**Sun tracker with GPS, one instrument arm, with pyrheliometer**

**Who needs it and why**
- Weather stations, universities and solar test labs log direct sunlight all year. They order from a catalogue, and their own technician sets the tracker up with hand tools.
- It must find the sun unattended, every day, and resume by itself after a power cut.

**Performance**
- Carries 7 kg, balanced about the elevation axis; 12 Nm on each axis.
- Azimuth: 180 degrees each side of south. Elevation: -15 to +95 degrees. Speed: 3 degrees/s.
- Steps of 0.01 degrees or finer; within 0.1 degrees of the sun in a clear sky.
- Instrument can be trimmed by hand by at least 1 degree each way, in both directions.
- The pyrheliometer supplied sees a field about 5 degrees across, with full signal to 1 degree off axis.

**Site and supply**
- Three M8 ground anchors on a 381 mm circle, on concrete that is not level.
- Feet within a round plinth top of 550 mm.
- No higher than 550 mm in any pose, so that it does not shade its neighbours.
- 18 kg at most, with base and pyrheliometer: one person carries it to a roof.
- 24 V DC nominal, 21 to 32 V, 20 W at most.
- Outdoors, IP65, -40 to +50 degrees C.

**Volume and making**
- 300 a year.
- We are an instrument maker with our own machine shop, sheet metal, printing, electronics and calibration rooms. Outside firms supply castings, forgings, mouldings, extrusions, rubber, gearing, optics and coatings.

---

**What the brief loads**

The 7 kg weigh 69 N. Balance keeps that weight off the elevation motor, but not off the bearings. Wind, cold grease and imperfect balance use the 12 Nm. A 0.1 degree aim rules out noticeable gear play.

**Decisions**

1. **Two identical drives, geared 100:1 without play.** A 1.8 degree stepper in half steps gives 0.9 / 100 = 0.009 degrees.
   - A worm would hold its pose unpowered, but on a wheel of 40 mm radius 0.01 degrees is only 0.007 mm of tooth play.
   - A planetary gearbox with 5 arcminutes of play would lose 0.08 of the 0.1 degrees.
   - A strain wave unit avoids both, and brings its own crossed roller bearing.

2. **Torque.** I assume 60% efficiency in the cold.

   | | Azimuth | Elevation |
   |---|---|---|
   | Needed at the joint | 12 Nm | 12 Nm |
   | Needed at the motor, 12 / (100 x 0.6) | 0.2 Nm | 0.2 Nm |
   | Motor gives at 0.7 A | 0.45 Nm | 0.45 Nm |
   | Peak at the joint, cold | 27 Nm | 27 Nm |
   | Peak at the joint, warm, 0.45 x 100 x 0.75 | 34 Nm | 34 Nm |
   | Gear rating | 40 Nm | 40 Nm |
   | Payload's moment on the bearing | 16 Nm | 9.1 Nm |

   At 3 degrees/s the motor turns at 50 rpm.

3. **One bearing per axis.** The payload sits 132 mm outside the elevation rollers: 69 x 0.132 = 9.1 Nm. A second bearing in the end cover would share it, but would have to line up with the gear's rollers across two joints. The cover therefore has a seal but no bearing for the 25 mm stainless shaft.

4. **Motors that pass each other.** The elevation axis stands 65 mm ahead of the column. The 56.4 mm motors then pass with 8.6 mm between them, and the axis can stay 346 mm above the feet. Each motor's run-out at the gear is held to 0.045 mm by close pilots and an adapter whose two seats are bored in one pass.

5. **A light base with wide feet.** The payload hangs 231 mm from the column, while the line between two levelling screws is only 112 mm from it, so in wind the tracker relies on its anchors.
   - A 490 mm round aluminium plate, 12 mm thick, weighs 6.1 kg. With an estimated 12.6 kg above it, that exceeds 18 kg before it has a column.
   - A cast A356-T6 tripod comes to about 3.5 kg with pads, shims, hub and all else that stands still. Its column, 45 mm outside and 31 mm inside, sees 16,000 / 6,900 = 2.3 MPa.

6. **Levelling without bending the legs.** The M10 levelling screws stand 33.5 mm outside the anchors. An anchor drawn over air would tilt the head by an estimated 0.02 degrees per kN. Slotted shims therefore fill the 3.5 mm gap under each anchor before its nut is tightened.

7. **No wires through the azimuth joint.** Half a turn each way reaches every direction. Where the sun crosses north, the head must turn back once, in 360 / 3 = 120 s. Meanwhile it is off the sun; buyers there must still be asked about that gap. A slip ring would save that turn, but adds wear and a leak path. The power cable hangs outside with slack. A half-circle vane tells which half-turn the head is in, and memory keeps the signed count through a power cut.

8. **Elevation limits.** Sensors trip 2 degrees beyond the range. Two 8 mm pins stand 5 degrees beyond it and take a drive that stalls warm: 34 / 0.032 = 1.06 kN, which bends a pin to 159 MPa; soft stainless yields at about 210.

9. **Clock first, sun second.** GPS gives time and place, and from these the controller finds the sun through cloud. Alone, this passes every levelling error on to the instrument. A four-quadrant sun sensor on the arm corrects it in clear sky.

10. **A hand trim that locks.** The instrument plate hangs on a cross pin at the front and a lift screw 119 mm behind it. One turn of M6 moves it by atan(1 / 119) = 0.48 degrees. A slider moves the rear sideways. Lock nuts and set screws hold the setting.

11. **The pyrheliometer's field.** A 9.6 mm aperture stands 108 mm ahead of a 5.2 mm stop.
    - Field: 2 x atan(4.8 / 108) = 5.1 degrees.
    - Full signal: to atan(2.2 / 108) = 1.17 degrees off axis. The detector's seat and the two spigots let stop and aperture stand 0.175 mm out of line, which leaves atan(2.025 / 108) = 1.07; a 9 mm aperture would leave only atan(1.725 / 108) = 0.92.
    - Four black baffles keep lit walls out of the detector's sight.

12. **One sealed room.** A cast housing holds both drives and the electronics. O-rings seal its metal covers, and double-lip seals the two joints. A membrane vent lets it breathe, since a cold shower would otherwise pull damp air past the seals. The GPS lid is ASA, because metal would block the signal.

**Making 300 a year**

- **Tripod and housing:** sand cast, heat treated, milled and powder coated. This asks for draft, rounded corners and stock on machined faces. Milling the hollow housing from solid would cut most of the block away.
- **End covers, gear seats, adapters, sensor and pyrheliometer bodies:** turned from 6061, with related seats cut in one chucking.
- **Hub, shaft and small screws:** turned from stainless bar, which needs no coating where a seal or thread runs.
- **Flags, pads, seal plate, chassis and rear cover:** laser-cut sheet.
- **Arm, frame, instrument plate, rests and sensor bracket:** milled from 6061 plate.
- **Small trim blocks:** sawn from bright stainless bar, then milled and tapped.
- **Bought:** gears, motors, seals, photo sensors, GPS receiver, an 18 to 36 V converter, detectors, windows, sockets, vent, levelling screws and fasteners.

**Cables**

- Inside, most leads run to one control board. Those to the rear cover and the supply have loops, so that cover and chassis come out 150 mm before these leads must be undone.
- The sun sensor's cable loops under the housing to its own socket. Its plug does not fit the power socket.

**Assembly and service**

1. Fix each motor, with its shaft seal and wave generator, to its adapter in the open; then bolt it to its gear and seat.
2. Build the azimuth drive on its hub, and the elevation drive on its carrier, then close it with the arm cover.
3. Fit the sockets and the vent to the housing, then slide both drives in and screw them down from outside.
4. Fit GPS receiver, chassis, leads and covers.
5. Bolt the head to the tripod; add arm, trim, sun sensor and pyrheliometer.
6. On site: run the anchor nuts on loosely, so that the tracker cannot tip over; level on the pads, pack the shims to 0.05 mm, then draw the anchor nuts to 8 Nm. Only then fit a 7 kg instrument.

For service, the rear cover opens the electronics, and each drive comes out as a unit.

**Check against the brief**

| Target | Verdict |
|---|---|
| 7 kg, 12 Nm | Torque met by calculation, 27 Nm at 60% efficiency; to be tested in the cold. The arm is to be tested under 7 kg, and the bearing's moment rating must be confirmed with the order |
| Ranges, 3 degrees/s | Ranges met; speed in the cold to be tested |
| Step 0.01 degrees | Met: 0.009 |
| Aim 0.1 degrees | To be tested |
| Trim 1 degree | Met: 7 and 3 mm of travel at 119 mm give at least 3 sideways, 1.3 up and down |
| Field | Met by calculation: 5.1 degrees, with full signal to 1.07 degrees even when the detector sits as far off centre as its seat and the spigots allow; to be tested |
| Anchors | Met: three 9 mm holes on 381 mm. The levelling screws take up a slope of atan(10 / 388) = 1.5 degrees; the buyer must be asked for the site's |
| 550 mm plinth | Met: foot tips on a 490 mm circle |
| 550 mm height | Met with the pyrheliometer: 482 mm, at the sun sensor's tip at +95 degrees, or 492 with the levelling screws run out. Other instruments must stay within 190 mm of the axis |
| 18 kg | Met on estimate: the pieces add up to about 16.1 kg; to be weighed |
| 21 to 32 V, 20 W | Voltage met: the converter takes 18 to 36 V. Power to be tested: when both slew, about 13 W is lost in motors and drivers, the joints take 2.1 and the 5 V rail up to 2.5, which leaves 2.4 W for the converter's loss. Above 20 W, the axes must slew in turn |
| IP65, -40 to +50 | To be tested, above all a start from below -30 |
| Restart after a power cut | To be tested |
| Set-up with hand tools | To be tried by a technician on real anchors |
| 300 a year | Not shown: the processes suit it, but machining hours and cost must be worked out |

**Trade-offs still open**

- Azimuth has no hard stop: the power cable relies on the stored count. A wrong count could tear it, so the neck must get a dragged stop.
- There are no encoders, so lost steps show only at an origin or limit sensor, or in sunshine. Before release the controller must learn to seek both origins each night.
- There is no brake. Without power, gear friction holds only a balanced load. An instrument could swing down on a hand while it is fitted or balanced. Safe handling is therefore missed: before release the arm must get a lock for that work, which the model lacks. Still to be worked out is a form that bears a stalled drive's 34 Nm and can be opened and closed with a 7 kg instrument fitted, although the instrument plate's edge stands only 35.5 mm from the arm.
- An installer who skips the shims bends the legs and spoils the level. Each foot needs a warning, which is not drawn yet.

design.py (build123d, millimetres) builds the pieces and their assembly, and ends with product, the parts list, where each made piece names the folder of its shop programs. Its other words: bodies: what moves as one, the first standing still; joins: how the copies of a body hold; joints: a tree, each at 0 in the pose drawn; couples: gears, screws, belts and cables; cables: drawn only; order: each copy with the way it comes from, and how far; show: about six seconds of the product at work; yearly: how many are made in a year; spec: the ratings, loads, sizes and flows of such a product; drives: what moves each axis; tools: tool points with their payload; unit: two parts of one bought reducer or screw. Part 1 of 4:

FILE: design.py
"""Single-arm two-axis sun tracker with GPS, on its tripod, carrying a pyrheliometer."""
import math

from build123d import *


LEVELLER_OUT = 3  # the levelling screws stand this far out of the feet
LEVEL_LEG = 30  # direction of the leg with the bubble level
AZIMUTH, ELEVATION = 90 - LEVEL_LEG, 66
AZIMUTH_RANGE, ELEVATION_RANGE = (-180, 180), (-15, 95)
AXIS_HEIGHT, AXIS_AHEAD = 346, 65  # elevation axis: above the feet, in front of the column

# Threads and fits
PITCH = {2: 0.4, 2.5: 0.45, 3: 0.5, 4: 0.7, 5: 0.8, 6: 1, 10: 1.5, 12: 1, 20: 1.5}
CLEAR = {2: 2.4, 2.5: 2.9, 3: 3.4, 4: 4.5, 5: 5.5, 6: 6.6, 8: 9}
COUNTERBORE = {3: (6, 3.2), 4: (7.5, 4.4)}
THREAD_DEPTH = {2: 4.5, 2.5: 7, 3: 8, 4: 10, 5: 10}
FIT = 0.05  # play of a spigot in its bore
CLOSE_FIT = 0.01  # play of the pilots and the shaft that centre a motor on its gear
LEAD = 0.5  # lead-in chamfer
SEAL_LEAD, SEAL_LEAD_ANGLE = 1.5, 30  # lead-in of a small bore; its mouth is 0.7 or more wider than the O-ring that enters it
CORD, GROOVE_DEPTH, GROOVE_WIDTH, GROOVE_FROM, FACE_GROOVE = 2, 1.5, 2.7, 1.8, 2.5  # O-rings squeezed 25%
THIN_CORD, THIN_DEPTH, THIN_WIDTH = 1.5, 1.15, 2.1  # O-rings squeezed 23%
GASKET, GASKET_GAP = 1.2, 1  # under the flanges of sockets, lamps, fuse holder, vent and gland
DOWEL, DOWEL_LENGTH, DOWEL_HEAD, DOWEL_DEPTH = 3, 8, 4, 4.5
DOWEL_PRESS, DOWEL_PLAY, DOWEL_LAND = 0.02, 0.02, 0.8  # diamond pins: the shank's interference (s6 in H7, 0.004 at the least), the head's play and the width of its lands
DRAFT = 1


def polar(radius, angle):
    return radius * math.cos(math.radians(angle)), radius * math.sin(math.radians(angle))


def ring(diameter, count, start=0):
    return [polar(diameter / 2, start + k * 360 / count) for k in range(count)]


def corners(x, y, middle=(0, 0)):
    return [(middle[0] + i * x, middle[1] + j * y) for i, j in ((1, 1), (-1, 1), (-1, -1), (1, -1))]


def turn(points, angle):
    return [tuple(Vector(*p).rotate(Axis.Z, angle))[:2] for p in points]


# Tripod, from the undersides of its feet
FOOT_WIDTH, FOOT_HEIGHT, FOOT_FROM, FOOT_CENTRE = 42, 20, 174, 224
CROTCH, CROTCH_R, ANKLE_R, LEG_EDGE_R, LEG_DRAFT = 42, 14, 60, 3, 1.5
LEG_ROOT_TOP, LEG_ROOT_UNDER, ROOT_BLEND_R = 45, 22, 8
CONE_D, COLUMN_D, COLUMN_FROM, COLUMN_BLEND_R = 78, 45, 110, 60
COLUMN_BORE, CONE_BORE, CONE_BORE_FROM = 31, 60, 40  # the column is cored; the legs are solid, since the anchors bend them over the levelling screws
FLANGE_D, FLANGE_FROM, TRIPOD_TOP = 80, 160, 170
TRIPOD_SPIGOT_H = 3
HEAD_SEAT_D, HEAD_SEAT_STEP = 54, 1  # outside this circle the flange's underside stands proud of the cast skin, and is milled to seat the screws' heads
LEGS = (0, 120, 240)
ANCHORS, LEVELLERS = ring(381, 3), ring(2 * FOOT_CENTRE, 3)
HUB_SCREWS, HUB_DOWEL = ring(65, 4), polar(32.5, 45)
LEVEL_AT, LEVEL_SEAT, LEVEL_SEAT_D, LEVEL_PAD = 140, 24, 38, 9
LEVEL_D, LEVEL_H, LEVEL_FLANGE_D, LEVEL_FLANGE_H, VIAL_D, VIAL_H = 22, 14, 36, 2.5, 18, 8
LEVEL_SCREWS = ring(29, 3)
LEVELLER_LENGTH, LEVELLER_HEAD, LEVELLER_FLUTES, LEVELLER_TIP = 40, 16, 24, 1
PAD_D, PAD_T, PAD_SEAT_D, PAD_HOLE = 32, 3, 6, 2
SHIM, SHIM_R = 30, 2  # slotted shims, packed to the height of the gap under each anchor
LIFT = PAD_T - (PAD_SEAT_D - LEVELLER_TIP) / 2 + LEVELLER_OUT  # of the feet above the floor

# Housing, from the point of the azimuth axis that is level with the elevation axis
BARREL_D, COVER_D, BODY_HALF, END_FLANGE = 135, 150, 126.5, 9.5
WALL, ROOM_R, SEAT_D, SEAT_LENGTH, SEAT_LEAD = 5.5, 5, 123, 15, 1
SETBACK = 0.5  # of the cast flanges behind their covers' rims
BOX_HALF, BOX_EDGE_R, CAST_R, BLEND_R = 112.5, 2.5, 3, 2
REAR_FLANGE_FROM, REAR_FACE = 72, 85
REAR_COVER = (240, 150, 6)
REAR_COVER_R = 2
REAR_SEAL = (219, 130, 8)  # middle line of the cover's O-ring groove
REAR_SCREWS = [(x, y) for x in (-115, 0, 115) for y in (-70, 0, 70) if x or y]
NECK_FOOT, NECK_FLANGE = -140, 10
NECK_SCREWS, NECK_DOWEL = ring(134, 6), polar(67, 90)
COVER_SCREWS, JACK_HOLES, COVER_DOWEL = ring(138, 4), ring(138, 4, 45), polar(69, 160)
FLANGE_THREAD = 8
LUG_WIDTH, LUG_HEIGHT, LUG_FACE, LUG_HOLES = 50, 20, -85, [(-15, 0), (15, 0)]
BOSSES, BOSS_D, BOSS_FOOT_D, BOSS_TOP = corners(102.5, 50, (0, 5)), 15, 21, 85
TOWER, TOWER_Y, TOWER_TOP, TOWER_R = 90, -87, 72, 5
WELL, WELL_R, WELL_FLOOR, WELL_DECK, WELL_HOLE, WELL_WAY = 74, 11, 58, 6, 16, 12  # the receiver's plug passes the grommet
LID, LID_H, LID_EDGE, LID_EYE_D, LID_EYE_DEPTH, LID_SCREWS = 89, 8, 1, 38, 0.5, corners(38.5, 38.5)
LID_POCKET_D, LID_POCKET = 54, 4
LID_GASKET, LID_GAP = 2, 1.3  # the black gasket under the lid: free, and squeezed 35%
LID_HOLE, LID_SINK_D, LID_SINK = 5.5, 7.5, 4.2  # 0.25 of room round each sleeve lets the lid grow and shrink
LID_SLEEVE_D, LID_SLEEVE_BORE, LID_SLEEVE_FLANGE, LID_SLEEVE_FLANGE_T = 5, 3.2, 7, 1
LID_SLEEVE_H = LID_GAP + LID_H - LID_SINK + LID_SLEEVE_FLANGE_T
SOCKETS, SOCKET_PAD_D, SOCKET_FACE, SOCKET_THREAD, SOCKET_FLANGE = [(86, 50), (-86, 50)], 32, -69, 20, 29  # sun sensor, power
BREATHER_AT, BREATHER_THREAD, BREATHER_LENGTH, BREATHER_FLANGE, BREATHER_PAD_D = (-90, 12), 12, 8, 18, 20  # the membrane vent under the box
SIDE_HOLES, SIDE_PAD_D, SIDE_PAD_H = [(35, 31), (35, -31)], 14, 9
CHASSIS_Y, CHASSIS_SCREWS, CHASSIS_LUG = 36, corners(68, 55), 14

# Strain wave gear unit, size 20, from its output face inward; its output is ordered with a bolt circle wide enough to clear the shaft
RATIO = 100
OUTPUT_D, OUTPUT_PILOT_D, OUTPUT_PILOT_H, OUTPUT_THREAD = 50, 14, 3, 10
OUTPUT_SCREWS, OUTPUT_DOWEL, OUTPUT_DOWEL_D, OUTPUT_DOWEL_DEPTH = ring(40, 6), polar(20, 30), 4, 7
OUTPUT_DOWEL_LENGTH, OUTPUT_DOWEL_HEAD = 16, 6  # it is pressed into hub or shaft on the bench and slips into the gear, whose rollers feel no press
NOSE_D, NOSE_FROM, GEAR_D, GEAR_SEAT, GEAR_BACK = 72, 5.5, 93, 28, 38
GEAR_PILOT_D, GEAR_PILOT_H, GEAR_SCREWS = 56, 3, ring(82, 6, 0)
RACE_D, RACE_TO, ROLLER, SPLINE_FROM, CUP_D, CUP_WALL = 56, 15, 2.5, 31, 51, 0.6
WAVE_FROM, WAVE_TO, WAVE_BORE, WAVE_FLAT, WAVE_WASHER = 32, 39, 6, 2.5, (3.2, 10, 1)
WAVE_HUB_D, WAVE_HUB_FROM, WAVE_HUB_TO, WAVE_CLIP, WAVE_END_PLAY = 12, 30, 48, (11.5, 17, 1), 0.05
OLDHAM_D, OLDHAM_T, OLDHAM_KEY, OLDHAM_KEY_H, OLDHAM_FLOAT = 20, 5, 5, 2, 0.2  # the wave generator floats this far each way on its hub
WAVE_CLIP_FROM = WAVE_FROM - WAVE_END_PLAY - WAVE_CLIP[2]

# NEMA 23 stepper motor, ordered with a stepped, flatted and tapped shaft end, and its adapter
MOTOR, MOTOR_LENGTH, MOTOR_CAP, MOTOR_FLANGE, MOTOR_NOTCH = 56.4, 54, 12, 5, 9.5
MOTOR_PILOT_D, MOTOR_SCREWS = 38.1, corners(23.57, 23.57)
MOTOR_SHAFT, MOTOR_SHAFT_LENGTH, ROTOR_D = 8, 25, 28
ADAPTER_H, ADAPTER_ROOM_D, MOTOR_RECESS, MOTOR_LEAD = 20, 40, 2, 0.3
HOLDER_H, HOLDER_LIP_D, HOLDER_LIP = 7, 12, 1.5
MOTOR_FACE = GEAR_BACK + ADAPTER_H
HOLDER_FROM = MOTOR_FACE - MOTOR_RECESS - HOLDER_H
MOTOR_SEAL, HUB_SEAL, SHAFT_SEAL = (8, 16, 5), (55, 72, 8), (25, 35, 7)  # DIN 3760: shaft, bore, width

FLAG_T, FLAG_D, FINGER_R, FINGER_HALF = 2, 53, 35, 6
EYE_FROM, EYE_TO, EYE_WIDTH, EYE_H, EYE_SLOT, EYE_BEAM, EYE_LEAD = 29, 41, 7, 13.5, 5, 7.5, 38.8
EYE_FOOT, EYE_SCREWS = (7, 22, 3), [(37.5, 7.5), (37.5, -7.5)]
LIMIT_FINGER, LIMIT_PAST, STOP_PAST, STOP_HALF = 110, 2, 5, 15
STOP_R, STOP_D, STOP_DEPTH, STOP_LENGTH = 32, 8, 12, 30  # the pins bear a stalled drive, and the gear's case keeps them in
STOP_FINGER = LIMIT_FINGER + 180
ELEVATION_EYES = [STOP_FINGER - STOP_HALF, LIMIT_FINGER + ELEVATION_RANGE[0] - LIMIT_PAST - FINGER_HALF, LIMIT_FINGER + ELEVATION_RANGE[1] + LIMIT_PAST + FINGER_HALF]
STOP_SIDE = STOP_PAST + STOP_HALF + math.degrees(math.asin(STOP_D / 2 / STOP_R))
STOP_PINS = [polar(STOP_R, STOP_FINGER + ELEVATION_RANGE[0] - STOP_SIDE), polar(STOP_R, STOP_FINGER + ELEVATION_RANGE[1] + STOP_SIDE)]
AZIMUTH_EYE = 90
SEAT_OD, SEAT_ID, SEAT_T = 100, 90, 10  # the tube that carries each gear
LEAD_HOLE, LEAD_WAY, LEAD_BEND = 12, 10, 6  # a sensor's plug, 9.3 across its corners, passes the grommet

# Azimuth joint, from the undersides of the feet
HUB_FLANGE, HUB_GAP, SEAL_PLATE_T, SEAL_PLATE_BORE = 10, 1, 1.5, 62
RING_D, RING_SCREWS, NECK_PLATE_T = 120, ring(100, 3, 270), 10
RING_SPIGOT, RING_BORE, RING_THREAD, HUB_BORE, HUB_WEB, NECK_SPIGOT = 6, 57, 11.5, 50, 8, 8
CAP_H, CAP_SQUEEZE = 7, 0.9
RING_FROM = TRIPOD_TOP + HUB_FLANGE + HUB_GAP + SEAL_PLATE_T
NECK_PLATE_FROM = AXIS_HEIGHT + NECK_FOOT - NECK_PLATE_T
RING_H = NECK_PLATE_FROM - RING_FROM
AZIMUTH_OUTPUT = NECK_PLATE_FROM + RING_SPIGOT + EYE_BEAM + FLAG_T / 2
HUB_H = AZIMUTH_OUTPUT - FLAG_T - TRIPOD_TOP
NECK_PLATE_H = AZIMUTH_OUTPUT + GEAR_SEAT - NECK_PLATE_FROM
NECK_LEAD_AT = RING_SPIGOT + EYE_H + LEAD_BEND

# Elevation joint, from the outer face of each cover inward
COVER_T, SHAFT_D, STUB, ARM_SCREWS = 8, 25, 11, ring(18, 4)
COVER_SPIGOT, COVER_PILOT, COVER_LIP, COVER_LIP_D, FAR_SPIGOT, FAR_RECESS_D = 10, 2, 1.5, 26, 7, 111
COVER_BORE, COVER_SEAL_TO, COVER_DRAIN = 37, 9, 1  # rain runs out of the chamfer in front of the seal
SHAFT_SHOULDER_D, SHAFT_SHOULDER, SHAFT_FLANGE, ARM_RECESS, ARM_DOWELS = 28, 12, 6, 2, ring(18, 2, 45)
CARRIER_FOOT_D, CARRIER_FOOT, CARRIER_SCREWS, CARRIER_DOWEL = 120, 6, ring(110, 6), polar(55, 150)
COVER_FACE = BODY_HALF + COVER_T
COVER_H = COVER_T + COVER_SPIGOT + COVER_PILOT
OUTPUT_AT = COVER_H + EYE_BEAM + FLAG_T / 2 + SHAFT_FLANGE
SHAFT_LENGTH = OUTPUT_AT + STUB + ARM_RECESS
CARRIER_H = OUTPUT_AT + GEAR_SEAT - COVER_T - COVER_SPIGOT
CARRIER_LEAD_AT = COVER_PILOT + EYE_H + LEAD_BEND

# Instrument mount: x from its centre line, y to the rear, z from the elevation axis, all with the mount level
MOUNT_X, MOUNT_FROM, MOUNT_REACH = 222, COVER_FACE + STUB, 124.5
ARM_T, ARM_HALF, ARM_TOP, ARM_CLIP, ARM_HOLES = 10, 50, 20, 25, [(-30, 0), (30, 0)]
FRAME_TOP, FRAME_T, FRAME_HALF, FRAME_END, FRAME_EAR_FROM, FRAME_R = -30, 8, 41, 70, 40, 3.5
WINDOW_HALF, WINDOW_FROM, WINDOW_TO, NOTCH_FROM = 25, -48, 38, 50
FRAME_ROOT, FRAME_EAR = MOUNT_FROM - MOUNT_X, MOUNT_FROM + MOUNT_REACH - MOUNT_X
FRAME_SCREWS = [(FRAME_ROOT + ARM_T / 2, y) for y in (-40, 0, 40)]
FRAME_HOLES = [(-60, y) for _, y in FRAME_SCREWS[::2]]
PLATE, PLATE_TOP, PLATE_CLIP, PLATE_EYE_D, PLATE_EYE_DEPTH = (62, 134, 6), -2.5, 5, 25, 3
REST_Y, REST_WIDTH, REST_T, REST_TIP, REST_SLOPE, REST_ROOT_R, REST_SCREWS = 30, 42, 6, 5, 22, 4, (-14, 14)
PIVOT_Y, PIVOT_Z, PIVOT_D, POST_D, POST_TONGUE, POST_TOP, POST_SHOULDER, POST_STUD, POST_STUD_LENGTH = -60, -5, 3, 12, 7, -1, -9.5, 6, 16
BRIDGE, FORK_WIDTH, FORK_ROOF, BRIDGE_SCREWS = (40, 14, 5), 14, 2.5, (-15, 15)
FORK_NOTCH_TO, FORK_NOTCH_R = -50, 2.5
LIFT_Y, LIFT_BLOCK, LIFT_BLOCK_Y, LIFT_BLOCK_SCREWS = 59, (56, 16, 12), 58, [(-21, 53.5), (21, 53.5)]
LIFT_SCREW_LENGTH, LIFT_SCREW_FROM = 55, -50
SLEEVE_D, SLEEVE_SLOT, COLLAR_D, COLLAR_T, LIFT_HOLE = 8, 9.5, 14, 2.5, 7  # the block's slot fits the sleeve sideways and lets it lean fore and aft
THRUST_T, THRUST_SEAT_D, WAVE_WASHER_T, WAVE_GAP = 1, 13, 0.5, 0.8  # the lift screw's wave washer keeps the block on its collar while it is set
LOCK_THREAD, LOCK_THREAD_DEPTH, LOCK_SCREW_LENGTH, LOCK_PIN_D, LOCK_PIN_LENGTH = 5, 13, 10, 4, 13
TRIM_THREAD, KNURL_D, KNURL_H, JOURNAL_D, JOURNAL_LENGTH = 6, 18, 5, 4, 7
SLIDER, SLIDER_Y = (16, 30, 14), 67
GUIDE_T, GUIDE_LENGTH, GUIDE_LEAD, GUIDE_DEPTH, GUIDE_HALF, GUIDE_R = 4, 6, 0.3, 4.5, 15, 8  # the slider's tongue and its groove in the frame
JOURNAL_SCREW_AT, JOURNAL_SCREW_LENGTH = 4, 4
TRIM_LUG, TRIM_LUG_LENGTH, TRIM_LUG_SCREWS, TRIM_INNER = 10, 23, (12.5, 19), -16
TRIM_Y, TRIM_Z, TRIM_SPAN = FRAME_END + TRIM_LUG / 2, FRAME_TOP - FRAME_T / 2, WINDOW_HALF - TRIM_INNER
TRIM_LUG_SPOTS = [WINDOW_HALF + x for x in TRIM_LUG_SCREWS] + [TRIM_INNER - x for x in TRIM_LUG_SCREWS]
BRACKET, BRACKET_Y, BRACKET_CLIP, BRACKET_WINDOW, BRACKET_SCREWS = (46, 60, 8), -65, 4, (18, 15.5), (-17, 17)
DOME_R, DOME_TIP_D, DOME_SEAT_D, DOME_SEAT_ANGLE, DOME_PILOT, AIMING_HOLE = 12, 6, 14, 120, 6, 4.2  # the sensor tilts 2 degrees each way on its dome
DISC_SPRING, DISC_SPRING_H = (3.2, 8, 0.5), 0.6  # 0.7 high when free; each presses with 250 N

# Sun sensor, from the back of its flange toward the sun
SENSOR_Z, SENSOR_GAP, SENSOR_SCREWS = -77, 5.5, ring(39, 3, 90)
SENSOR_D, SENSOR_LENGTH, SENSOR_NOSE, SENSOR_FLANGE_D, SENSOR_FLANGE = 34, 50.5, 5, 45, 7.5
SENSOR_BORE, SENSOR_BORE_TO, PINHOLE, PANE_D, PANE_T, PANE_SEAT = 22, 47, 2, 6, 1, 6.1
GLAND_AT, GLAND_FLAT, GLAND_FLANGE, GLAND_D, GLAND_LENGTH, BOOT_LENGTH, GLAND_SCREWS = 22.5, 14.5, 18, 12, 13, 17, corners(6.5, 6.5)
GLAND_HOLE, GLAND_THREAD, DETECTOR_NOTCH = 8, 3.5, 6.5
DETECTOR_PLUG, DETECTOR_PLUG_Y = (7, 2.9, 6.3), 2  # JST SH; it passes the gland's hole
BASE_D, BASE_T, BASE_PLUG, BASE_BORE, BASE_BORE_FROM = 33, 2.5, 30, 12, 12
DOME_SEAT_DEPTH = DOME_SEAT_D / 2 / math.tan(math.radians(DOME_SEAT_ANGLE / 2))
DOME_CENTRE = DOME_R / math.sin(math.radians(DOME_SEAT_ANGLE / 2)) - DOME_SEAT_DEPTH - SENSOR_GAP
BASE_GROOVE_D, BASE_GROOVE_AT, DETECTOR_SCREWS = SENSOR_BORE - 2 * THIN_DEPTH, 4, [(8.3, 0), (-8.3, 0)]

# Pyrheliometer, from the middle of its waist toward the sun
SCOPE_Z, WAIST_D, WAIST_HALF, NECK_D, NECK_AT = 36.5, 36, 17, 54, 43
TUBE_END, TUBE_JOINT, BAND, HOOD_END, HOOD_WALL, HOOD_BROW, HOOD_CHIN = 46.5, -52, 4.5, 104, 2, 9, 4
HOOD_LAND, HOOD_RUN_OUT = 1, 0.2  # a land blunts the sharp inner edge of the slant, and runs out at the hood's sides
TAIL_D, TAIL_AT, TAIL_END, TAIL_CHAMFER, FACET_AT = 56, -46, -99, 5, (-17, -88)
KNOB_D, KNOB_H, KNOB_OFFSET, KNOB_FLUTES, KNOB_FLUTE_D = 29, 14, 7, 16, 3
CLAMP_D, CLAMP_WIDTH = 41, 12
CLAMP_TO, CLAMP_BLOCK_H, CLAMP_STUD, CLAMP_STUD_IN = 37.5, 8, 25, 7.5  # the ring's legs run straight down, so that it goes over the waist
SEAM, TUBE_BLEND_R = 0.3, 15
SIGHT_AT, SIGHT_FLAT, SIGHT_D, SIGHT_WAY, TARGET_D = 22.5, 21, 2, 2.5, 1
LAND_D, LAND_WIDTH, LAND_HALF, LAND_PLAY = 42, 8, 30, 0.25  # under the tube, where it lies on the rests
BAFFLES, BAFFLE_BORE, BAFFLE_LENGTH, BAFFLE_INSIDE, BAFFLE_WEB, BAFFLE_HOLE, BAFFLE_BEVEL, BAFFLE_FLOAT = 4, 19, 19, 16, 1, 8.5, 0.7, 0.2
TAIL_SPIGOT_D, TAIL_SPIGOT, TAIL_GROOVE_AT, TAIL_BORE, TAIL_BORE_TO = 32, 11, 3, 24, -58
TAIL_SCREWS, TAIL_SCREW_GRIP, TAIL_DOWEL = corners(20, 7), 24, (0, -21)
TUBE_BORE, TUBE_BORE_DEPTH, TUBE_SEAT_DEPTH, TUBE_WEB_HOLE, APERTURE_RELIEF, APERTURE_WEB = 20, 7, 12, 12, 15, 1
FRONT_SPIGOT, FRONT_PILOT, APERTURE, WINDOW_D, WINDOW_T, FRONT_SCREWS, HOOD_SCREW_AT = 7, 6, 9.6, 22, 2, ring(38, 3, 30), 3.5
WINDOW_SEAT, PILOT_GROOVE_AT = 22.2, -4
KNOB_GROOVE_D, KNOB_GROOVE_FROM, KNOB_GROOVE_TO = 17.5, 2, 5  # the thread's relief holds the O-ring, behind the bore's lead-in
KNOB_SEAT_D = KNOB_GROOVE_D + 2 * GROOVE_DEPTH
HOOD_SCREW_ANGLES, HOOD_GROOVE = (45, 135, 225, 315), (0.5, 2.5)
KNOB_THREAD, KNOB_THREAD_LENGTH, KNOB_BORE, KNOB_BORE_DEPTH, DRYER_DEPTH, DRYER_LENGTH = 20, 11, 12, 16, 15, 22
SCOPE_SOCKET, SCOPE_FLANGE, SCOPE_SOCKET_DEPTH, SCOPE_LEAD_HOLE = 12, 18, 7, 5
CELL_D, CELL_H, CELL_SEAT_D, CELL_SEAT, VENT_D, VENT_AT = 16, 8, 16.25, 2, 3, 10.2  # the vent lets the dryer reach the window
FIELD_STOP = 5.2  # 108 behind the aperture: a field of 5.1 degrees, a slope angle of 1.17 and a limit angle under 4
HOOD_FROM, LAND_TO = TUBE_END + BAND, REST_Y + REST_T / 2 + LAND_PLAY
BAFFLE_FLOOR = TUBE_END - FRONT_PILOT - BAFFLE_FLOAT - BAFFLES * BAFFLE_LENGTH
REST_VEE = SCOPE_Z - PLATE_TOP - LAND_D / 2 / math.cos(math.radians(REST_SLOPE))

# Rear cover and electronics, as seen from behind: x to the right, y up
LAMPS, LAMP_D, FUSE_AT, FUSE_D, SERIAL_AT, SERIAL_D, SERIAL_FLANGE = [(91, 48), (91, 34)], 8, (87, 10), 12, (87, -25), 20, 29
LAMP_FLANGE, FUSE_FLANGE, FUSE_CAP, SERIAL_HOLES = 11, 20, 18, corners(11.3, 11.3)
SERIAL_SCREWS = [(SERIAL_AT[0] + x, SERIAL_AT[1] + y) for x, y in SERIAL_HOLES]
PANEL_PLAY = 0.3
CHASSIS, CHASSIS_NOTCH, CHASSIS_R, CLINCH_D = (150, 121, 2), (116, 49), 3, 4.2
BOARD, BOARD_R, BOARD_SCREWS, STANDOFF_H = (132, 96, 1.6), 3, corners(61, 43), 10
SUPPLY, SUPPLY_AT, SUPPLY_SCREWS = (80, 50, 22), (0, 10), [(-16, -19), (16, 39)]
EARTH_SCREW, TAG_T, TAG_LENGTH, TAG_BARREL = (58, -14), 0.8, 12, 3.4
RECEIVER, RECEIVER_SCREWS, SPACER_H = 40, corners(16, 16), 10
PLUG_SERIES = {"PH": (2, 3.9, 4.5, 6, 8), "XH": (2.5, 4.9, 5.8, 7, 9.8), "VH": (3.96, 3.9, 8.5, 10.9, 16.5)}  # JST: pitch; the header's length beyond its pins, depth and height; mated height
PIN_ROW, SUPPLY_PIN_HOLE = 0.5, 1.7  # a header's pins stand off its middle; the supply's are stout
PLUG_KINDS = {  # series and ways: a plug fits only headers that have its own pin-out
    "Supply plug": ("VH", 2), "Serial plug": ("PH", 3), "GPS plug": ("PH", 4),
    "Two-way plug": ("XH", 2), "Three-way plug": ("XH", 3), "Four-way plug": ("XH", 4), "Five-way plug": ("XH", 5),
}
BOARD_PLUGS = {  # kind, place, turn
    "supply": ("Supply plug", (30, 28), 0), "green lamp": ("Two-way plug", (52, 31), 90), "red lamp": ("Two-way plug", (52, 19), 90),
    "azimuth origin": ("Three-way plug", (0, -29), 0), "elevation origin": ("Three-way plug", (-52, -14), 90), "lower limit": ("Three-way plug", (-52, 18), 90),
    "upper limit": ("Three-way plug", (-52, 2), 90), "serial": ("Serial plug", (52, -3), 90),
    "azimuth motor": ("Four-way plug", (42, -29), 0), "elevation motor": ("Four-way plug", (6, 29), 0), "gps": ("GPS plug", (-20, 29), 0),
    "sun sensor": ("Five-way plug", (-52, -30), 90),
}

UP, DOWN, RIGHT, LEFT, FRONT, BACK = (0, 0, 1), (0, 0, -1), (1, 0, 0), (-1, 0, 0), (0, -1, 0), (0, 1, 0)
ON = (Align.CENTER, Align.CENTER, Align.MIN)
UNDER = (Align.CENTER, Align.CENTER, Align.MAX)


# Features that many pieces share

def half_section(*steps):
    """Half the section of a round piece, from (diameter, z) corners. A third size chamfers the corner; a negative one rounds it."""
    with BuildSketch(Plane.XZ) as section:
        Polygon(*[(step[0] / 2, step[1]) for step in steps], align=None)
        for d, z, size in (step for step in steps if len(step) == 3):
            corner = section.vertices().sort_by_distance((d / 2, z, 0))[0]
            chamfer(corner, size) if size > 0 else fillet(corner, -size)
    return section.sketch


def facing(point, way):
    return Location(Plane(point, z_dir=way))


def top(z, points=((0, 0),)):
    return [Pos(x, y, z) for x, y in points]


def underside(z, points=((0, 0),)):
    return [Pos(x, y, z) * Rot(180, 0, 0) for x, y in points]


def radial(diameter, angle, z):
    return facing((*polar(diameter / 2, angle), z), (*polar(1, angle), 0))


def hole(places, d, depth):
    with Locations(*places):
        Cylinder(d / 2, depth, align=UNDER, mode=Mode.SUBTRACT)


def tapped(places, d, depth=None):
    depth = depth or THREAD_DEPTH[d]
    hole(places, d, depth)
    hole(places, d - PITCH[d], depth + 1.6 * PITCH[d])


def reamed(places, d, depth):
    hole(places, d, depth)
    hole(places, d - 0.2, depth + 0.6)


def counterbored(places, d, depth):
    hole(places, CLEAR[d], depth)
    hole(places, *COUNTERBORE[d])


def o_ring_groove(bore, z):
    """The corners of an O-ring groove in a spigot that rises from z."""
    outside, root, low = bore - FIT, bore - 2 * GROOVE_DEPTH, z + GROOVE_FROM
    return [(outside, z), (outside, low), (root, low), (root, low + GROOVE_WIDTH), (outside, low + GROOVE_WIDTH)]


def face_groove(width, height, radius):
    """An O-ring groove in the underside of a cover."""
    with BuildSketch() as plan:
        RectangleRounded(width + FACE_GROOVE, height + FACE_GROOVE, radius + FACE_GROOVE / 2)
        RectangleRounded(width - FACE_GROOVE, height - FACE_GROOVE, radius - FACE_GROOVE / 2, mode=Mode.SUBTRACT)
    extrude(plan.sketch, GROOVE_DEPTH, mode=Mode.SUBTRACT)


def lean(height, angle=DRAFT):
    return height * math.tan(math.radians(angle))


def seal_lead(bore, z, inward):
    """The corners of an O-ring's lead-in, from the mouth at z into the bore; inward is 1 or -1 along z."""
    return [(bore + 2 * lean(SEAL_LEAD, SEAL_LEAD_ANGLE), z), (bore, z + inward * SEAL_LEAD)]


# Base

def leg_plan():
    with BuildSketch() as plan:
        half = FOOT_WIDTH / 2
        with BuildLine():
            for angle in LEGS:
                right = turn([polar(CROTCH, -60), (FOOT_FROM, -half), (FOOT_CENTRE, -half)], angle)
                left = turn([(FOOT_CENTRE, half), (FOOT_FROM, half), polar(CROTCH, 60)], angle)
                Polyline(*right)
                ThreePointArc(right[-1], polar(FOOT_CENTRE + half, angle), left[0])
                Polyline(*left)
        make_face()
        fillet(plan.vertices().sort_by_distance((0, 0, 0))[3:9], 3 * ANKLE_R)
        fillet(plan.vertices().sort_by_distance((0, 0, 0))[:3], CROTCH_R)
    return plan.sketch


def tripod_outside(stock=0):
    """The tripod before its underside is hollowed; stock lies on the faces that are machined."""
    span, waist, cone = 2 * FOOT_CENTRE + 2 * FOOT_WIDTH, (LEG_ROOT_TOP + COLUMN_FROM) / 2, (CONE_D + COLUMN_D) / 2
    skin, seat = FLANGE_FROM + HEAD_SEAT_STEP, FLANGE_FROM - stock
    with BuildPart() as tripod:
        extrude(leg_plan(), 2 * LEG_ROOT_TOP, taper=LEG_DRAFT)
        revolve(half_section((0, 0), (span, 0), (span, FOOT_HEIGHT), (2 * FOOT_FROM, FOOT_HEIGHT, -ANKLE_R), (CONE_D, LEG_ROOT_TOP, -ROOT_BLEND_R), (cone, waist), (0, waist)), mode=Mode.INTERSECT)
        sides = tripod.faces().filter_by(lambda f: abs(f.normal_at().Z) < 0.1)
        fillet(ShapeList(e for f in sides for e in f.edges() if e.bounding_box().min.Z > FOOT_HEIGHT - 1), LEG_EDGE_R)
        revolve(half_section((0, waist), (cone, waist), (COLUMN_D, COLUMN_FROM, -COLUMN_BLEND_R), (COLUMN_D, skin, -CAST_R),
                             (HEAD_SEAT_D - 2 * HEAD_SEAT_STEP, skin), (HEAD_SEAT_D + 2 * stock, seat), (FLANGE_D, seat),
                             (FLANGE_D, TRIPOD_TOP + stock), (HUB_BORE - FIT + 2 * stock, TRIPOD_TOP + stock), (HUB_BORE - FIT + 2 * stock, TRIPOD_TOP + TRIPOD_SPIGOT_H + stock, LEAD), (0, TRIPOD_TOP + TRIPOD_SPIGOT_H + stock)))
        with Locations((LEVEL_AT, 0, LEVEL_SEAT + stock)):
            Cone(LEVEL_SEAT_D / 2 - 0.5, LEVEL_SEAT_D / 2 - 1, LEVEL_PAD, align=UNDER)
    return tripod.part


def tripod_hollow():
    """The arch under the legs and the bore of the column."""
    with BuildPart() as hollow:
        revolve(half_section((0, 0), (2 * FOOT_FROM, 0), (2 * CROTCH, LEG_ROOT_UNDER), (CONE_BORE, LEG_ROOT_UNDER), (CONE_BORE, CONE_BORE_FROM), (COLUMN_BORE, COLUMN_FROM), (COLUMN_BORE, TRIPOD_TOP + 20), (0, TRIPOD_TOP + 20)))
    return hollow.part


def make_tripod():
    """A356-T6. It is levelled on its pads; then the gap under each anchor must be packed with shims, to 0.05, before the nut is drawn to 8 Nm (5 kN).

    The anchor clamps the foot straight onto the shims. Closing the last 0.05 puts 0.7 kN on the levelling screw and 11 MPa into the leg.
    """
    with BuildPart() as tripod:
        add(tripod_outside())
        add(tripod_hollow(), mode=Mode.SUBTRACT)
        hole(top(LEG_ROOT_TOP, [(LEVEL_AT, 0)]), LEVEL_SEAT_D, LEG_ROOT_TOP - LEVEL_SEAT)
        tapped(top(LEVEL_SEAT, [(LEVEL_AT + x, y) for x, y in LEVEL_SCREWS]), 2.5)
        hole(top(FOOT_HEIGHT, ANCHORS), CLEAR[8], FOOT_HEIGHT)  # M8 anchors on a 381 mm circle
        hole(top(FOOT_HEIGHT, LEVELLERS), 10, FOOT_HEIGHT)
        hole(top(TRIPOD_TOP, HUB_SCREWS), CLEAR[6], TRIPOD_TOP - FLANGE_FROM)
        reamed(top(TRIPOD_TOP, [HUB_DOWEL]), DOWEL, DOWEL_DEPTH)
    return tripod.part


def make_foot_pad():
    """The levelling screw's 90 degree point bears on its flank, over 25 mm2; its tip stands free in the drain hole."""
    with BuildPart() as pad:
        Cylinder(PAD_D / 2, PAD_T, align=ON)
        with Locations((0, 0, PAD_T)):
            CounterSinkHole(PAD_HOLE / 2, PAD_SEAT_D / 2, counter_sink_angle=90)
    return pad.part


def make_azimuth_hub():
    stem, pilot = HUB_SEAL[0], OUTPUT_PILOT_D - FIT / 2
    with BuildPart() as hub:
        revolve(half_section((0, HUB_H - HUB_WEB), (HUB_BORE, HUB_H - HUB_WEB), (HUB_BORE, 0, LEAD), (FLANGE_D, 0, LEAD), (FLANGE_D, HUB_FLANGE, LEAD), (stem, HUB_FLANGE), (stem, HUB_H, 2 * LEAD),
                             (pilot, HUB_H), (pilot, HUB_H + FLAG_T + OUTPUT_PILOT_H, LEAD), (0, HUB_H + FLAG_T + OUTPUT_PILOT_H)))
        hole(top(HUB_FLANGE, HUB_SCREWS), 6, HUB_FLANGE)
        hole(top(HUB_H, OUTPUT_SCREWS), CLEAR[5], HUB_WEB)
        hole(top(HUB_H, [OUTPUT_DOWEL]), OUTPUT_DOWEL_D, HUB_WEB)
        hole(top(HUB_FLANGE, [HUB_DOWEL]), DOWEL, HUB_FLANGE)
    return hub.part


def flag(bore, *vanes):
    """Each vane is given by its middle and half its width, in degrees."""
    with BuildPart() as disc:
        with BuildSketch() as plan:
            Circle(FLAG_D / 2)
            for middle, half in vanes:
                Polygon((0, 0), *[polar(2 * FINGER_R, middle + side * half) for side in (-1, 0, 1)], align=None)
            Circle(FINGER_R, mode=Mode.INTERSECT)
            fillet([plan.vertices().sort_by_distance((*polar(FLAG_D / 2, middle + side * half), 0))[0] for middle, half in vanes for side in (-1, 1)], FLAG_T / 2)
        extrude(amount=FLAG_T)
        hole(top(FLAG_T), bore + PANEL_PLAY, FLAG_T)
        hole(top(FLAG_T, OUTPUT_SCREWS), CLEAR[5], FLAG_T)
        hole(top(FLAG_T, [OUTPUT_DOWEL]), OUTPUT_DOWEL_D + PANEL_PLAY, FLAG_T)
    return disc.part


def make_azimuth_flag():
    """One edge of the vane is the origin. The other, half a turn away, marks the limit at both ends of the range; the stored count tells which end."""
    return flag(OUTPUT_PILOT_D, (-90, 90))


# Head

def front_lug(stock):
    """The shading linkage's lug, rounded on top; the stock on its face ends under the rounding."""
    with BuildPart() as lug:
        with Locations((0, LUG_FACE, NECK_FOOT - stock)):
            Box(LUG_WIDTH, 8 - LUG_FACE - BARREL_D / 2, LUG_HEIGHT + stock, align=(Align.CENTER, Align.MIN, Align.MIN))
        fillet(lug.edges().group_by(Axis.Z)[-1].sort_by(Axis.Y)[:3], CAST_R)
        if stock:
            extrude(lug.faces().sort_by(Axis.Y)[0], stock)
    return lug.part


def top_bosses(stock):
    """Their feet flare into the roof, and end at the sides of the box."""
    roof = BARREL_D / 2
    boss = half_section((0, roof - CAST_R), (BOSS_FOOT_D, roof - CAST_R), (BOSS_FOOT_D, roof + 0.3), (BOSS_D + 1, roof + 1, -BOX_EDGE_R), (BOSS_D, BOSS_TOP + stock), (0, BOSS_TOP + stock))
    with BuildPart() as bosses:
        for x, y in BOSSES:
            revolve(Pos(x, y) * boss, Axis((x, y, 0), UP))
        Box(2 * (BOX_HALF - lean(roof)) - SETBACK, 2 * REAR_FACE, 2 * BOSS_TOP, align=ON, mode=Mode.INTERSECT)
    return bosses.part


def housing_outside(stock=0):
    """Barrel, rear box, neck and GPS tower; stock lies on the faces that are machined."""
    r, rim, end, root, foot = BARREL_D / 2, COVER_D - 2 * SETBACK, BODY_HALF + stock, BODY_HALF - END_FLANGE, NECK_FOOT - stock
    with BuildPart() as housing:
        with BuildSketch(Plane.XZ.offset(AXIS_AHEAD)) as box:
            Polygon((BOX_HALF, 0), (BOX_HALF - lean(r), r), (lean(r) - BOX_HALF, r), (-BOX_HALF, 0), align=None)
            fillet(box.vertices().group_by(Axis.Y)[-1], BOX_EDGE_R)
        extrude(amount=-AXIS_AHEAD - REAR_FACE + 1)
        with BuildSketch():
            with Locations((0, REAR_FLANGE_FROM)):
                Rectangle(REAR_COVER[0] + 2, REAR_FACE + stock + 1.5 - REAR_FLANGE_FROM, align=(Align.CENTER, Align.MIN))
        extrude(amount=REAR_COVER[1] / 2 - SETBACK, taper=DRAFT)
        fillet(housing.edges(Select.NEW).filter_by(lambda e: e.center().Z > 1), BLEND_R)
        fillet(housing.edges().group_by(Axis.Z)[-1].filter_by(lambda e: abs(e.center().X) > BOX_HALF), REAR_COVER_R)
        mirror(about=Plane.XY)
        barrel = half_section((0, -end), (rim, -end), (rim, -root, -1), (BARREL_D, 1.5 - root, -BLEND_R), (BARREL_D, root - 1.5, -BLEND_R), (rim, root, -1), (rim, end), (0, end))
        revolve(Plane((0, -AXIS_AHEAD, 0), BACK, RIGHT) * barrel, Axis((0, -AXIS_AHEAD, 0), RIGHT))
        revolve(half_section((0, foot), (rim, foot), (rim, NECK_FOOT + NECK_FLANGE, -2), (BARREL_D, NECK_FOOT + NECK_FLANGE, -CAST_R), (BARREL_D, 0.5 - r, -CAST_R), (BARREL_D + 4 * CAST_R, 0.5 - r), (BARREL_D, 0), (0, 0)))
        add(front_lug(stock))
        fillet(housing.edges(Select.NEW).filter_by(lambda e: e.center().Z > foot + 1), BLEND_R)
        with BuildSketch():
            with Locations((0, TOWER_Y)):
                RectangleRounded(TOWER, TOWER, TOWER_R)
        extrude(amount=TOWER_TOP + stock, taper=DRAFT)
        fillet(housing.edges(Select.NEW).filter_by(lambda e: e.center().Z > 1), BLEND_R)
        add(top_bosses(stock))
        with Locations(*top(SOCKET_FACE - stock, SOCKETS)):
            Cone(SOCKET_PAD_D / 2 - stock, SOCKET_PAD_D / 2 + CAST_R, CAST_R + stock, align=ON)
        with Locations((*BREATHER_AT, SOCKET_FACE - stock)):
            Cone(BREATHER_PAD_D / 2 - stock, BREATHER_PAD_D / 2 + CAST_R, CAST_R + stock, align=ON)
    return housing.part


def housing_room(stock=0, past=3):
    """The one room inside the housing, open at both ends, the rear and the neck"""
    r, seat, side = BARREL_D / 2 - WALL, SEAT_D - 2 * stock, BOX_HALF - WALL - 0.5
    inner, end, slope = BODY_HALF - SEAT_LENGTH, BODY_HALF + past, r - seat / 2
    with BuildPart() as room:
        with BuildSketch(Plane.XZ.offset(AXIS_AHEAD)):
            RectangleRounded(2 * side, 2 * r, ROOM_R)
        extrude(amount=-AXIS_AHEAD - REAR_FACE - past)
        barrel = half_section((0, -end), (seat, -end), (seat, -inner - slope), (2 * r, -inner), (2 * r, inner), (seat, inner + slope), (seat, end), (0, end))
        revolve(Plane((0, -AXIS_AHEAD, 0), BACK, RIGHT) * barrel, Axis((0, -AXIS_AHEAD, 0), RIGHT))
        revolve(half_section((0, NECK_FOOT - past), (seat, NECK_FOOT - past), (seat, NECK_FOOT + SEAT_LENGTH - slope), (2 * r, NECK_FOOT + SEAT_LENGTH), (2 * r, -r - 1), (2 * r + 4, 1 - r), (0, 1 - r)))
        with BuildSketch(Plane.XY.offset(10)):
            with Locations((0, TOWER_Y + 1)):
                RectangleRounded(TOWER - 2 * WALL - 2, TOWER - 2 * WALL - 2, ROOM_R)
        extrude(amount=WELL_FLOOR - WELL_DECK - 10)
        with BuildSketch(Plane.XY.offset(WELL_FLOOR - WELL_DECK)):
            with Locations((0, TOWER_Y)):
                RectangleRounded(WELL + 2 * WALL + 1, WELL + 2 * WALL + 1, ROOM_R)
        extrude(amount=TOWER_TOP, mode=Mode.SUBTRACT)
        fillet(room.edges(Select.NEW).filter_by(lambda e: e.center().Z > WELL_FLOOR - WELL_DECK + 1 or e.center().Y < TOWER_Y - 11), BLEND_R)
        with BuildSketch(Plane.XZ.offset(-CHASSIS_Y - stock)):
            with Locations(*[(x, y + math.copysign(CHASSIS_LUG / 2, y)) for x, y in CHASSIS_SCREWS]):
                SlotOverall(2 * CHASSIS_LUG, CHASSIS_LUG, rotation=90)
        extrude(amount=CHASSIS_LUG + stock, mode=Mode.SUBTRACT)
        hole([facing((SIDE_PAD_H - side, y, z), RIGHT) for y, z in SIDE_HOLES], SIDE_PAD_D, SIDE_PAD_H + 1)
    return room.part


ARM_END = Location(Plane((BODY_HALF, -AXIS_AHEAD, 0), BACK, RIGHT))
FAR_END = Location(Plane((-BODY_HALF, -AXIS_AHEAD, 0), FRONT, LEFT))
REAR_END = Location(Plane((0, REAR_FACE, 0), LEFT, BACK))
NECK_END = Pos(0, 0, NECK_FOOT) * Rot(180, 0, 0)


def on(frame, places):
    return [frame * place for place in places]


def make_housing():
    with BuildPart() as housing:
        add(housing_outside())
        split(bisect_by=Plane(REAR_END), keep=Keep.BOTTOM)
        add(housing_room(), mode=Mode.SUBTRACT)
        with Locations(ARM_END, FAR_END, NECK_END):
            Cone(SEAT_D / 2 - SEAT_LEAD, SEAT_D / 2 + SEAT_LEAD, 2 * SEAT_LEAD, align=UNDER, mode=Mode.SUBTRACT)
        with BuildSketch(Plane.XY.offset(TOWER_TOP)):
            with Locations((0, TOWER_Y)):
                RectangleRounded(WELL, WELL, WELL_R)
        extrude(amount=WELL_FLOOR - TOWER_TOP, mode=Mode.SUBTRACT)
        tower = Pos(0, TOWER_Y)
        hole(on(tower, top(WELL_FLOOR)), WELL_HOLE, WELL_DECK)
        hole(on(tower, top(WELL_FLOOR, RECEIVER_SCREWS)), 3, WELL_DECK)
        tapped(on(tower, top(TOWER_TOP, LID_SCREWS)), 3)
        tapped(top(BOSS_TOP, BOSSES), 5)
        tapped(on(ARM_END, top(0, COVER_SCREWS)) + on(FAR_END, top(0, COVER_SCREWS)) + on(NECK_END, top(0, NECK_SCREWS)) + on(REAR_END, top(0, REAR_SCREWS)), 4, FLANGE_THREAD)
        reamed(on(ARM_END * Rot(0, 180, 0), underside(0, [COVER_DOWEL])) + underside(NECK_FOOT, [NECK_DOWEL]), DOWEL, DOWEL_DEPTH)
        tapped(on(REAR_END, top(CHASSIS_Y - REAR_FACE, CHASSIS_SCREWS)), 4)
        tapped([facing((x, LUG_FACE, NECK_FOOT + LUG_HEIGHT / 2), FRONT) for x, _ in LUG_HOLES], 5)
        tapped([facing((-BOX_HALF, y, z), LEFT) for y, z in SIDE_HOLES], 5)
        hole(underside(SOCKET_FACE, SOCKETS), SOCKET_THREAD, 2 * WALL)
        hole(underside(SOCKET_FACE, [BREATHER_AT]), BREATHER_THREAD, 2 * WALL)
    return housing.part


def make_neck_plate():
    shoulder, seat = NECK_PLATE_T + NECK_SPIGOT, NECK_PLATE_H - SEAT_T
    with BuildPart() as plate:
        revolve(half_section((SEAT_ID, 0, SEAT_LEAD), (COVER_D, 0, 2 * LEAD), (COVER_D, NECK_PLATE_T, LEAD), *o_ring_groove(SEAT_D, NECK_PLATE_T), (SEAT_D - FIT, shoulder, LEAD), (SEAT_OD, shoulder),
                             (SEAT_OD, NECK_PLATE_H, LEAD), (NOSE_D, NECK_PLATE_H, LEAD), (NOSE_D, seat), (SEAT_ID, seat)))
        counterbored(underside(0, NECK_SCREWS), 4, NECK_PLATE_T)
        tapped(underside(0, RING_SCREWS), 4, RING_THREAD)
        hole(top(NECK_PLATE_H, GEAR_SCREWS), 5, SEAT_T)
        reamed(top(NECK_PLATE_T, [NECK_DOWEL]), DOWEL, DOWEL_DEPTH)
        hole([radial(SEAT_OD, AZIMUTH_EYE, NECK_LEAD_AT)], LEAD_HOLE, (SEAT_OD - SEAT_ID) / 2 + 1)
    return plate.part

def make_neck_ring():
    _, bore, width = HUB_SEAL
    with BuildPart() as collar:
        revolve(half_section((bore, 0, LEAD), (RING_D, 0, LEAD), (RING_D, RING_H, LEAD), *o_ring_groove(SEAT_ID, RING_H), (SEAT_ID - FIT, RING_H + RING_SPIGOT, LEAD),
                             (RING_BORE, RING_H + RING_SPIGOT, LEAD), (RING_BORE, width), (bore, width)))
        hole(top(RING_H, RING_SCREWS), CLEAR[4], RING_H)
        tapped(top(RING_H + RING_SPIGOT, turn(EYE_SCREWS, AZIMUTH_EYE)), 3)
    return collar.part


def make_seal_plate():
    with BuildPart() as plate:
        Cylinder(RING_D / 2, SEAL_PLATE_T, align=ON)
        hole(top(SEAL_PLATE_T), SEAL_PLATE_BORE, SEAL_PLATE_T)
        hole(top(SEAL_PLATE_T, RING_SCREWS), CLEAR[4], SEAL_PLATE_T)
    return plate.part


def make_motor_adapter():
    """Its bore narrows all the way from the gear's seat to the motor's, so that one pass finishes both.

    The three close fits leave the wave generator's hub 0.03 of run-out at most, and the motor adds 0.015: the 0.045 that the Oldham hub takes.
    """
    step = ADAPTER_H - MOTOR_RECESS
    with BuildPart() as adapter:
        revolve(half_section((GEAR_PILOT_D, 0, LEAD), (GEAR_D, 0, LEAD), (GEAR_D, ADAPTER_H, LEAD), (MOTOR_PILOT_D, ADAPTER_H, MOTOR_LEAD), (MOTOR_PILOT_D, step), (ADAPTER_ROOM_D, step),
                             (ADAPTER_ROOM_D, GEAR_PILOT_H + LEAD, LEAD), (GEAR_PILOT_D, GEAR_PILOT_H + LEAD)))
        hole(top(ADAPTER_H, GEAR_SCREWS), CLEAR[5], ADAPTER_H)
        tapped(top(ADAPTER_H, MOTOR_SCREWS), 4)
    return adapter.part


def make_seal_holder():
    """Carries the motor's shaft seal, against the step in the adapter."""
    outside = ADAPTER_ROOM_D - FIT
    with BuildPart() as holder:
        revolve(half_section((HOLDER_LIP_D, 0), (outside, 0, LEAD), (outside, HOLDER_H, LEAD), (MOTOR_SEAL[1], HOLDER_H, LEAD), (MOTOR_SEAL[1], HOLDER_LIP), (HOLDER_LIP_D, HOLDER_LIP)))
    return holder.part


def make_arm_cover():
    """It only seals the shaft, which the gear's crossed rollers carry; with its screws out it slides off."""
    shoulder = COVER_T + COVER_SPIGOT
    with BuildPart() as cover:
        revolve(half_section((COVER_LIP_D, 0, COVER_DRAIN), (COVER_D, 0, 2 * LEAD), (COVER_D, COVER_T, LEAD), *o_ring_groove(SEAT_D, COVER_T), (SEAT_D - FIT, shoulder, LEAD), (SEAT_ID - FIT, shoulder),
                             (SEAT_ID - FIT, COVER_H, LEAD), (COVER_BORE, COVER_H, LEAD), (COVER_BORE, COVER_SEAL_TO), (SHAFT_SEAL[1], COVER_SEAL_TO, LEAD), (SHAFT_SEAL[1], COVER_LIP), (COVER_LIP_D, COVER_LIP)))
        counterbored(underside(0, COVER_SCREWS), 4, COVER_T)
        hole(top(COVER_T, JACK_HOLES), 4, COVER_T)
        tapped(top(shoulder, CARRIER_SCREWS), 4)
        tapped(top(COVER_H, [p for angle in ELEVATION_EYES for p in turn(EYE_SCREWS, angle)]), 3)
        reamed(top(COVER_H, STOP_PINS), STOP_D, STOP_DEPTH)
        reamed(top(COVER_T, [COVER_DOWEL]) + top(shoulder, [CARRIER_DOWEL]), DOWEL, DOWEL_DEPTH)
    return cover.part


def make_far_cover():
    shoulder = COVER_T + FAR_SPIGOT
    with BuildPart() as cover:
        revolve(half_section((0, -STUB), (SHAFT_D, -STUB, LEAD), (SHAFT_D, 0), (COVER_D, 0, 2 * LEAD), (COVER_D, COVER_T, LEAD), *o_ring_groove(SEAT_D, COVER_T), (SEAT_D - FIT, shoulder, LEAD),
                             (FAR_RECESS_D, shoulder, LEAD), (FAR_RECESS_D, COVER_T), (0, COVER_T)))
        counterbored(underside(0, COVER_SCREWS), 4, COVER_T)
        hole(top(COVER_T, JACK_HOLES), 4, COVER_T)
        tapped(underside(-STUB, ARM_SCREWS), 4)
    return cover.part


def make_drive_carrier():
    seat = CARRIER_H - SEAT_T
    with BuildPart() as carrier:
        revolve(half_section((SEAT_ID, 0, LEAD), (CARRIER_FOOT_D, 0, LEAD), (CARRIER_FOOT_D, CARRIER_FOOT, LEAD), (SEAT_OD, CARRIER_FOOT), (SEAT_OD, CARRIER_H, LEAD),
                             (NOSE_D, CARRIER_H, LEAD), (NOSE_D, seat), (SEAT_ID, seat)))
        hole(top(CARRIER_FOOT, CARRIER_SCREWS), CLEAR[4], CARRIER_FOOT)
        hole(top(CARRIER_FOOT, [CARRIER_DOWEL]), DOWEL, CARRIER_FOOT)
        hole(top(CARRIER_H, GEAR_SCREWS), 5, SEAT_T)
        hole([radial(SEAT_OD, angle, CARRIER_LEAD_AT) for angle in ELEVATION_EYES], LEAD_HOLE, (SEAT_OD - SEAT_ID) / 2 + 1)
    return carrier.part


def make_rear_cover():
    width, height, thick = REAR_COVER
    with BuildPart() as cover:
        with BuildSketch():
            RectangleRounded(width, height, REAR_COVER_R)
        extrude(amount=thick)
        hole(top(thick, REAR_SCREWS), CLEAR[4], thick)
        hole(top(thick, LAMPS), LAMP_D + PANEL_PLAY, thick)
        hole(top(thick, [FUSE_AT]), FUSE_D + PANEL_PLAY, thick)
        hole(top(thick, [SERIAL_AT]), SERIAL_D + PANEL_PLAY, thick)
        hole(top(thick, SERIAL_SCREWS), 3, thick)
        face_groove(*REAR_SEAL)
    return cover.part


def make_gps_lid():
    with BuildPart() as lid:
        with BuildSketch():
            RectangleRounded(LID, LID, TOWER_R)
        extrude(amount=LID_H)
        chamfer(lid.edges().group_by(Axis.Z)[-1], LID_EDGE)
        hole(top(LID_H), LID_EYE_D, LID_EYE_DEPTH)
        hole(underside(0), LID_POCKET_D, LID_POCKET)
        hole(top(LID_H, LID_SCREWS), LID_HOLE, LID_H)
        hole(top(LID_H, LID_SCREWS), LID_SINK_D, LID_SINK)
    return lid.part


def make_lid_gasket():
    """Soft closed-cell silicone sponge, which presses back with 0.05 MPa."""
    with BuildPart() as gasket:
        with BuildSketch():
            RectangleRounded(LID, LID, TOWER_R)
            RectangleRounded(WELL, WELL, WELL_R, mode=Mode.SUBTRACT)
        extrude(amount=LID_GASKET)
        hole(top(LID_GASKET, LID_SCREWS), LID_SLEEVE_D, LID_GASKET)
    return gasket.part


def make_lid_sleeve():
    """It stands on the tower, takes the screw's 0.5 Nm (830 N) and sets the gasket's squeeze. The lid feels only the gasket: 30 N, or 2 MPa, under each flange."""
    under = LID_SLEEVE_H - LID_SLEEVE_FLANGE_T
    with BuildPart() as sleeve:
        revolve(half_section((LID_SLEEVE_BORE, 0), (LID_SLEEVE_D, 0, 0.2), (LID_SLEEVE_D, under), (LID_SLEEVE_FLANGE, under), (LID_SLEEVE_FLANGE, LID_SLEEVE_H), (LID_SLEEVE_BORE, LID_SLEEVE_H)))
    return sleeve.part


def make_chassis_plate():
    width, height, thick = CHASSIS
    with BuildPart() as plate:
        with BuildSketch() as plan:
            Rectangle(width, height)
            with Locations((0, height / 2), (0, -height / 2)):
                Rectangle(CHASSIS_NOTCH[0], height - 2 * CHASSIS_NOTCH[1], mode=Mode.SUBTRACT)
            fillet(plan.vertices(), CHASSIS_R)
        extrude(amount=thick)
        hole(top(thick, CHASSIS_SCREWS), CLEAR[4], thick)
        hole(top(thick, BOARD_SCREWS + SUPPLY_SCREWS + [EARTH_SCREW]), CLINCH_D, thick)
    return plate.part


def make_control_board():
    pitch, (_, (x, y), _) = PLUG_SERIES["VH"][0], BOARD_PLUGS["supply"]
    with BuildPart() as board:
        with BuildSketch():
            RectangleRounded(*BOARD[:2], BOARD_R)
        extrude(amount=BOARD[2])
        hole(top(BOARD[2], BOARD_SCREWS), 3.2, BOARD[2])
        hole(top(BOARD[2], [(x + side * pitch / 2, y + PIN_ROW) for side in (1, -1)]), SUPPLY_PIN_HOLE, BOARD[2])
    return board.part


# Arm

def make_elevation_shaft():
    shoulder, pilot = -SHAFT_FLANGE - SHAFT_SHOULDER, OUTPUT_PILOT_D - FIT / 2
    with BuildPart() as shaft:
        revolve(half_section((0, -SHAFT_LENGTH), (SHAFT_D, -SHAFT_LENGTH, LEAD), (SHAFT_D, shoulder), (SHAFT_SHOULDER_D, shoulder, LEAD), (SHAFT_SHOULDER_D, -SHAFT_FLANGE), (OUTPUT_D, -SHAFT_FLANGE, LEAD),
                             (OUTPUT_D, 0, LEAD), (pilot, 0), (pilot, OUTPUT_PILOT_H, LEAD), (0, OUTPUT_PILOT_H)))
        hole(top(0, OUTPUT_SCREWS), CLEAR[5], SHAFT_FLANGE)
        hole(top(0, [OUTPUT_DOWEL]), OUTPUT_DOWEL_D, SHAFT_FLANGE)
        tapped(underside(-SHAFT_LENGTH, ARM_SCREWS), 4)
        reamed(underside(-SHAFT_LENGTH, [(-x, y) for x, y in ARM_DOWELS]), DOWEL, DOWEL_DEPTH)
    return shaft.part


def make_elevation_flag():
    """The narrow vane trips the limits; the wide one darkens the origin sensor below the horizon, and meets the stop pins."""
    return flag(SHAFT_SHOULDER_D, (LIMIT_FINGER, FINGER_HALF), (STOP_FINGER, STOP_HALF))


def make_arm_plate():
    with BuildPart() as plate:
        with BuildSketch() as plan:
            with Locations((0, FRAME_TOP)):
                Rectangle(2 * ARM_HALF, ARM_TOP - FRAME_TOP, align=(Align.CENTER, Align.MIN))
            chamfer(plan.vertices().group_by(Axis.Y)[-1], ARM_CLIP)
        extrude(amount=ARM_T)
        hole(underside(0), SHAFT_D + FIT, ARM_RECESS)
        counterbored(top(ARM_T, ARM_SCREWS), 4, ARM_T)
        hole(top(ARM_T, ARM_HOLES), 4, ARM_T)
        reamed(underside(ARM_RECESS, ARM_DOWELS), DOWEL, DOWEL_DEPTH)
        tapped([facing((y, FRAME_TOP, ARM_T / 2), FRONT) for _, y in FRAME_SCREWS], 4)
    return plate.part


def make_mount_frame():
    outline = [(FRAME_ROOT, -ARM_HALF), (-FRAME_HALF, -ARM_HALF), (-FRAME_HALF, -FRAME_END), (FRAME_HALF, -FRAME_END), (FRAME_HALF, FRAME_EAR_FROM), (FRAME_EAR, FRAME_EAR_FROM), (FRAME_EAR, FRAME_END),
               (WINDOW_HALF, FRAME_END), (WINDOW_HALF, NOTCH_FROM), (-WINDOW_HALF, NOTCH_FROM), (-WINDOW_HALF, FRAME_END), (-FRAME_HALF, FRAME_END), (-FRAME_HALF, ARM_HALF), (FRAME_ROOT, ARM_HALF)]
    with BuildPart() as frame:
        with BuildSketch() as plan:
            Polygon(*outline, align=None)
            fillet([plan.vertices().sort_by_distance((*outline[k], 0))[0] for k in (1, 4, 8, 9, 12)], FRAME_R)
            with Locations((0, (WINDOW_FROM + WINDOW_TO) / 2)):
                RectangleRounded(2 * WINDOW_HALF, WINDOW_TO - WINDOW_FROM, FRAME_R, mode=Mode.SUBTRACT)
        extrude(amount=FRAME_T)
        with BuildSketch(Plane.XY.offset(FRAME_T / 2)):
            with Locations((0, NOTCH_FROM - GUIDE_DEPTH + GUIDE_R)):
                SlotCenterToCenter(2 * GUIDE_HALF, 2 * GUIDE_R)
        extrude(amount=GUIDE_T / 2, both=True, mode=Mode.SUBTRACT)
        counterbored(underside(0, FRAME_SCREWS) + top(FRAME_T, [(x, BRACKET_Y) for x in BRACKET_SCREWS]), 4, FRAME_T)
        hole(top(FRAME_T, FRAME_HOLES), 4, FRAME_T)
        hole(top(FRAME_T, [(0, PIVOT_Y)]), POST_STUD + 2 * FIT, FRAME_T)
        tapped([facing((x, FRAME_END, FRAME_T / 2), BACK) for x in TRIM_LUG_SPOTS], 3)
    return frame.part
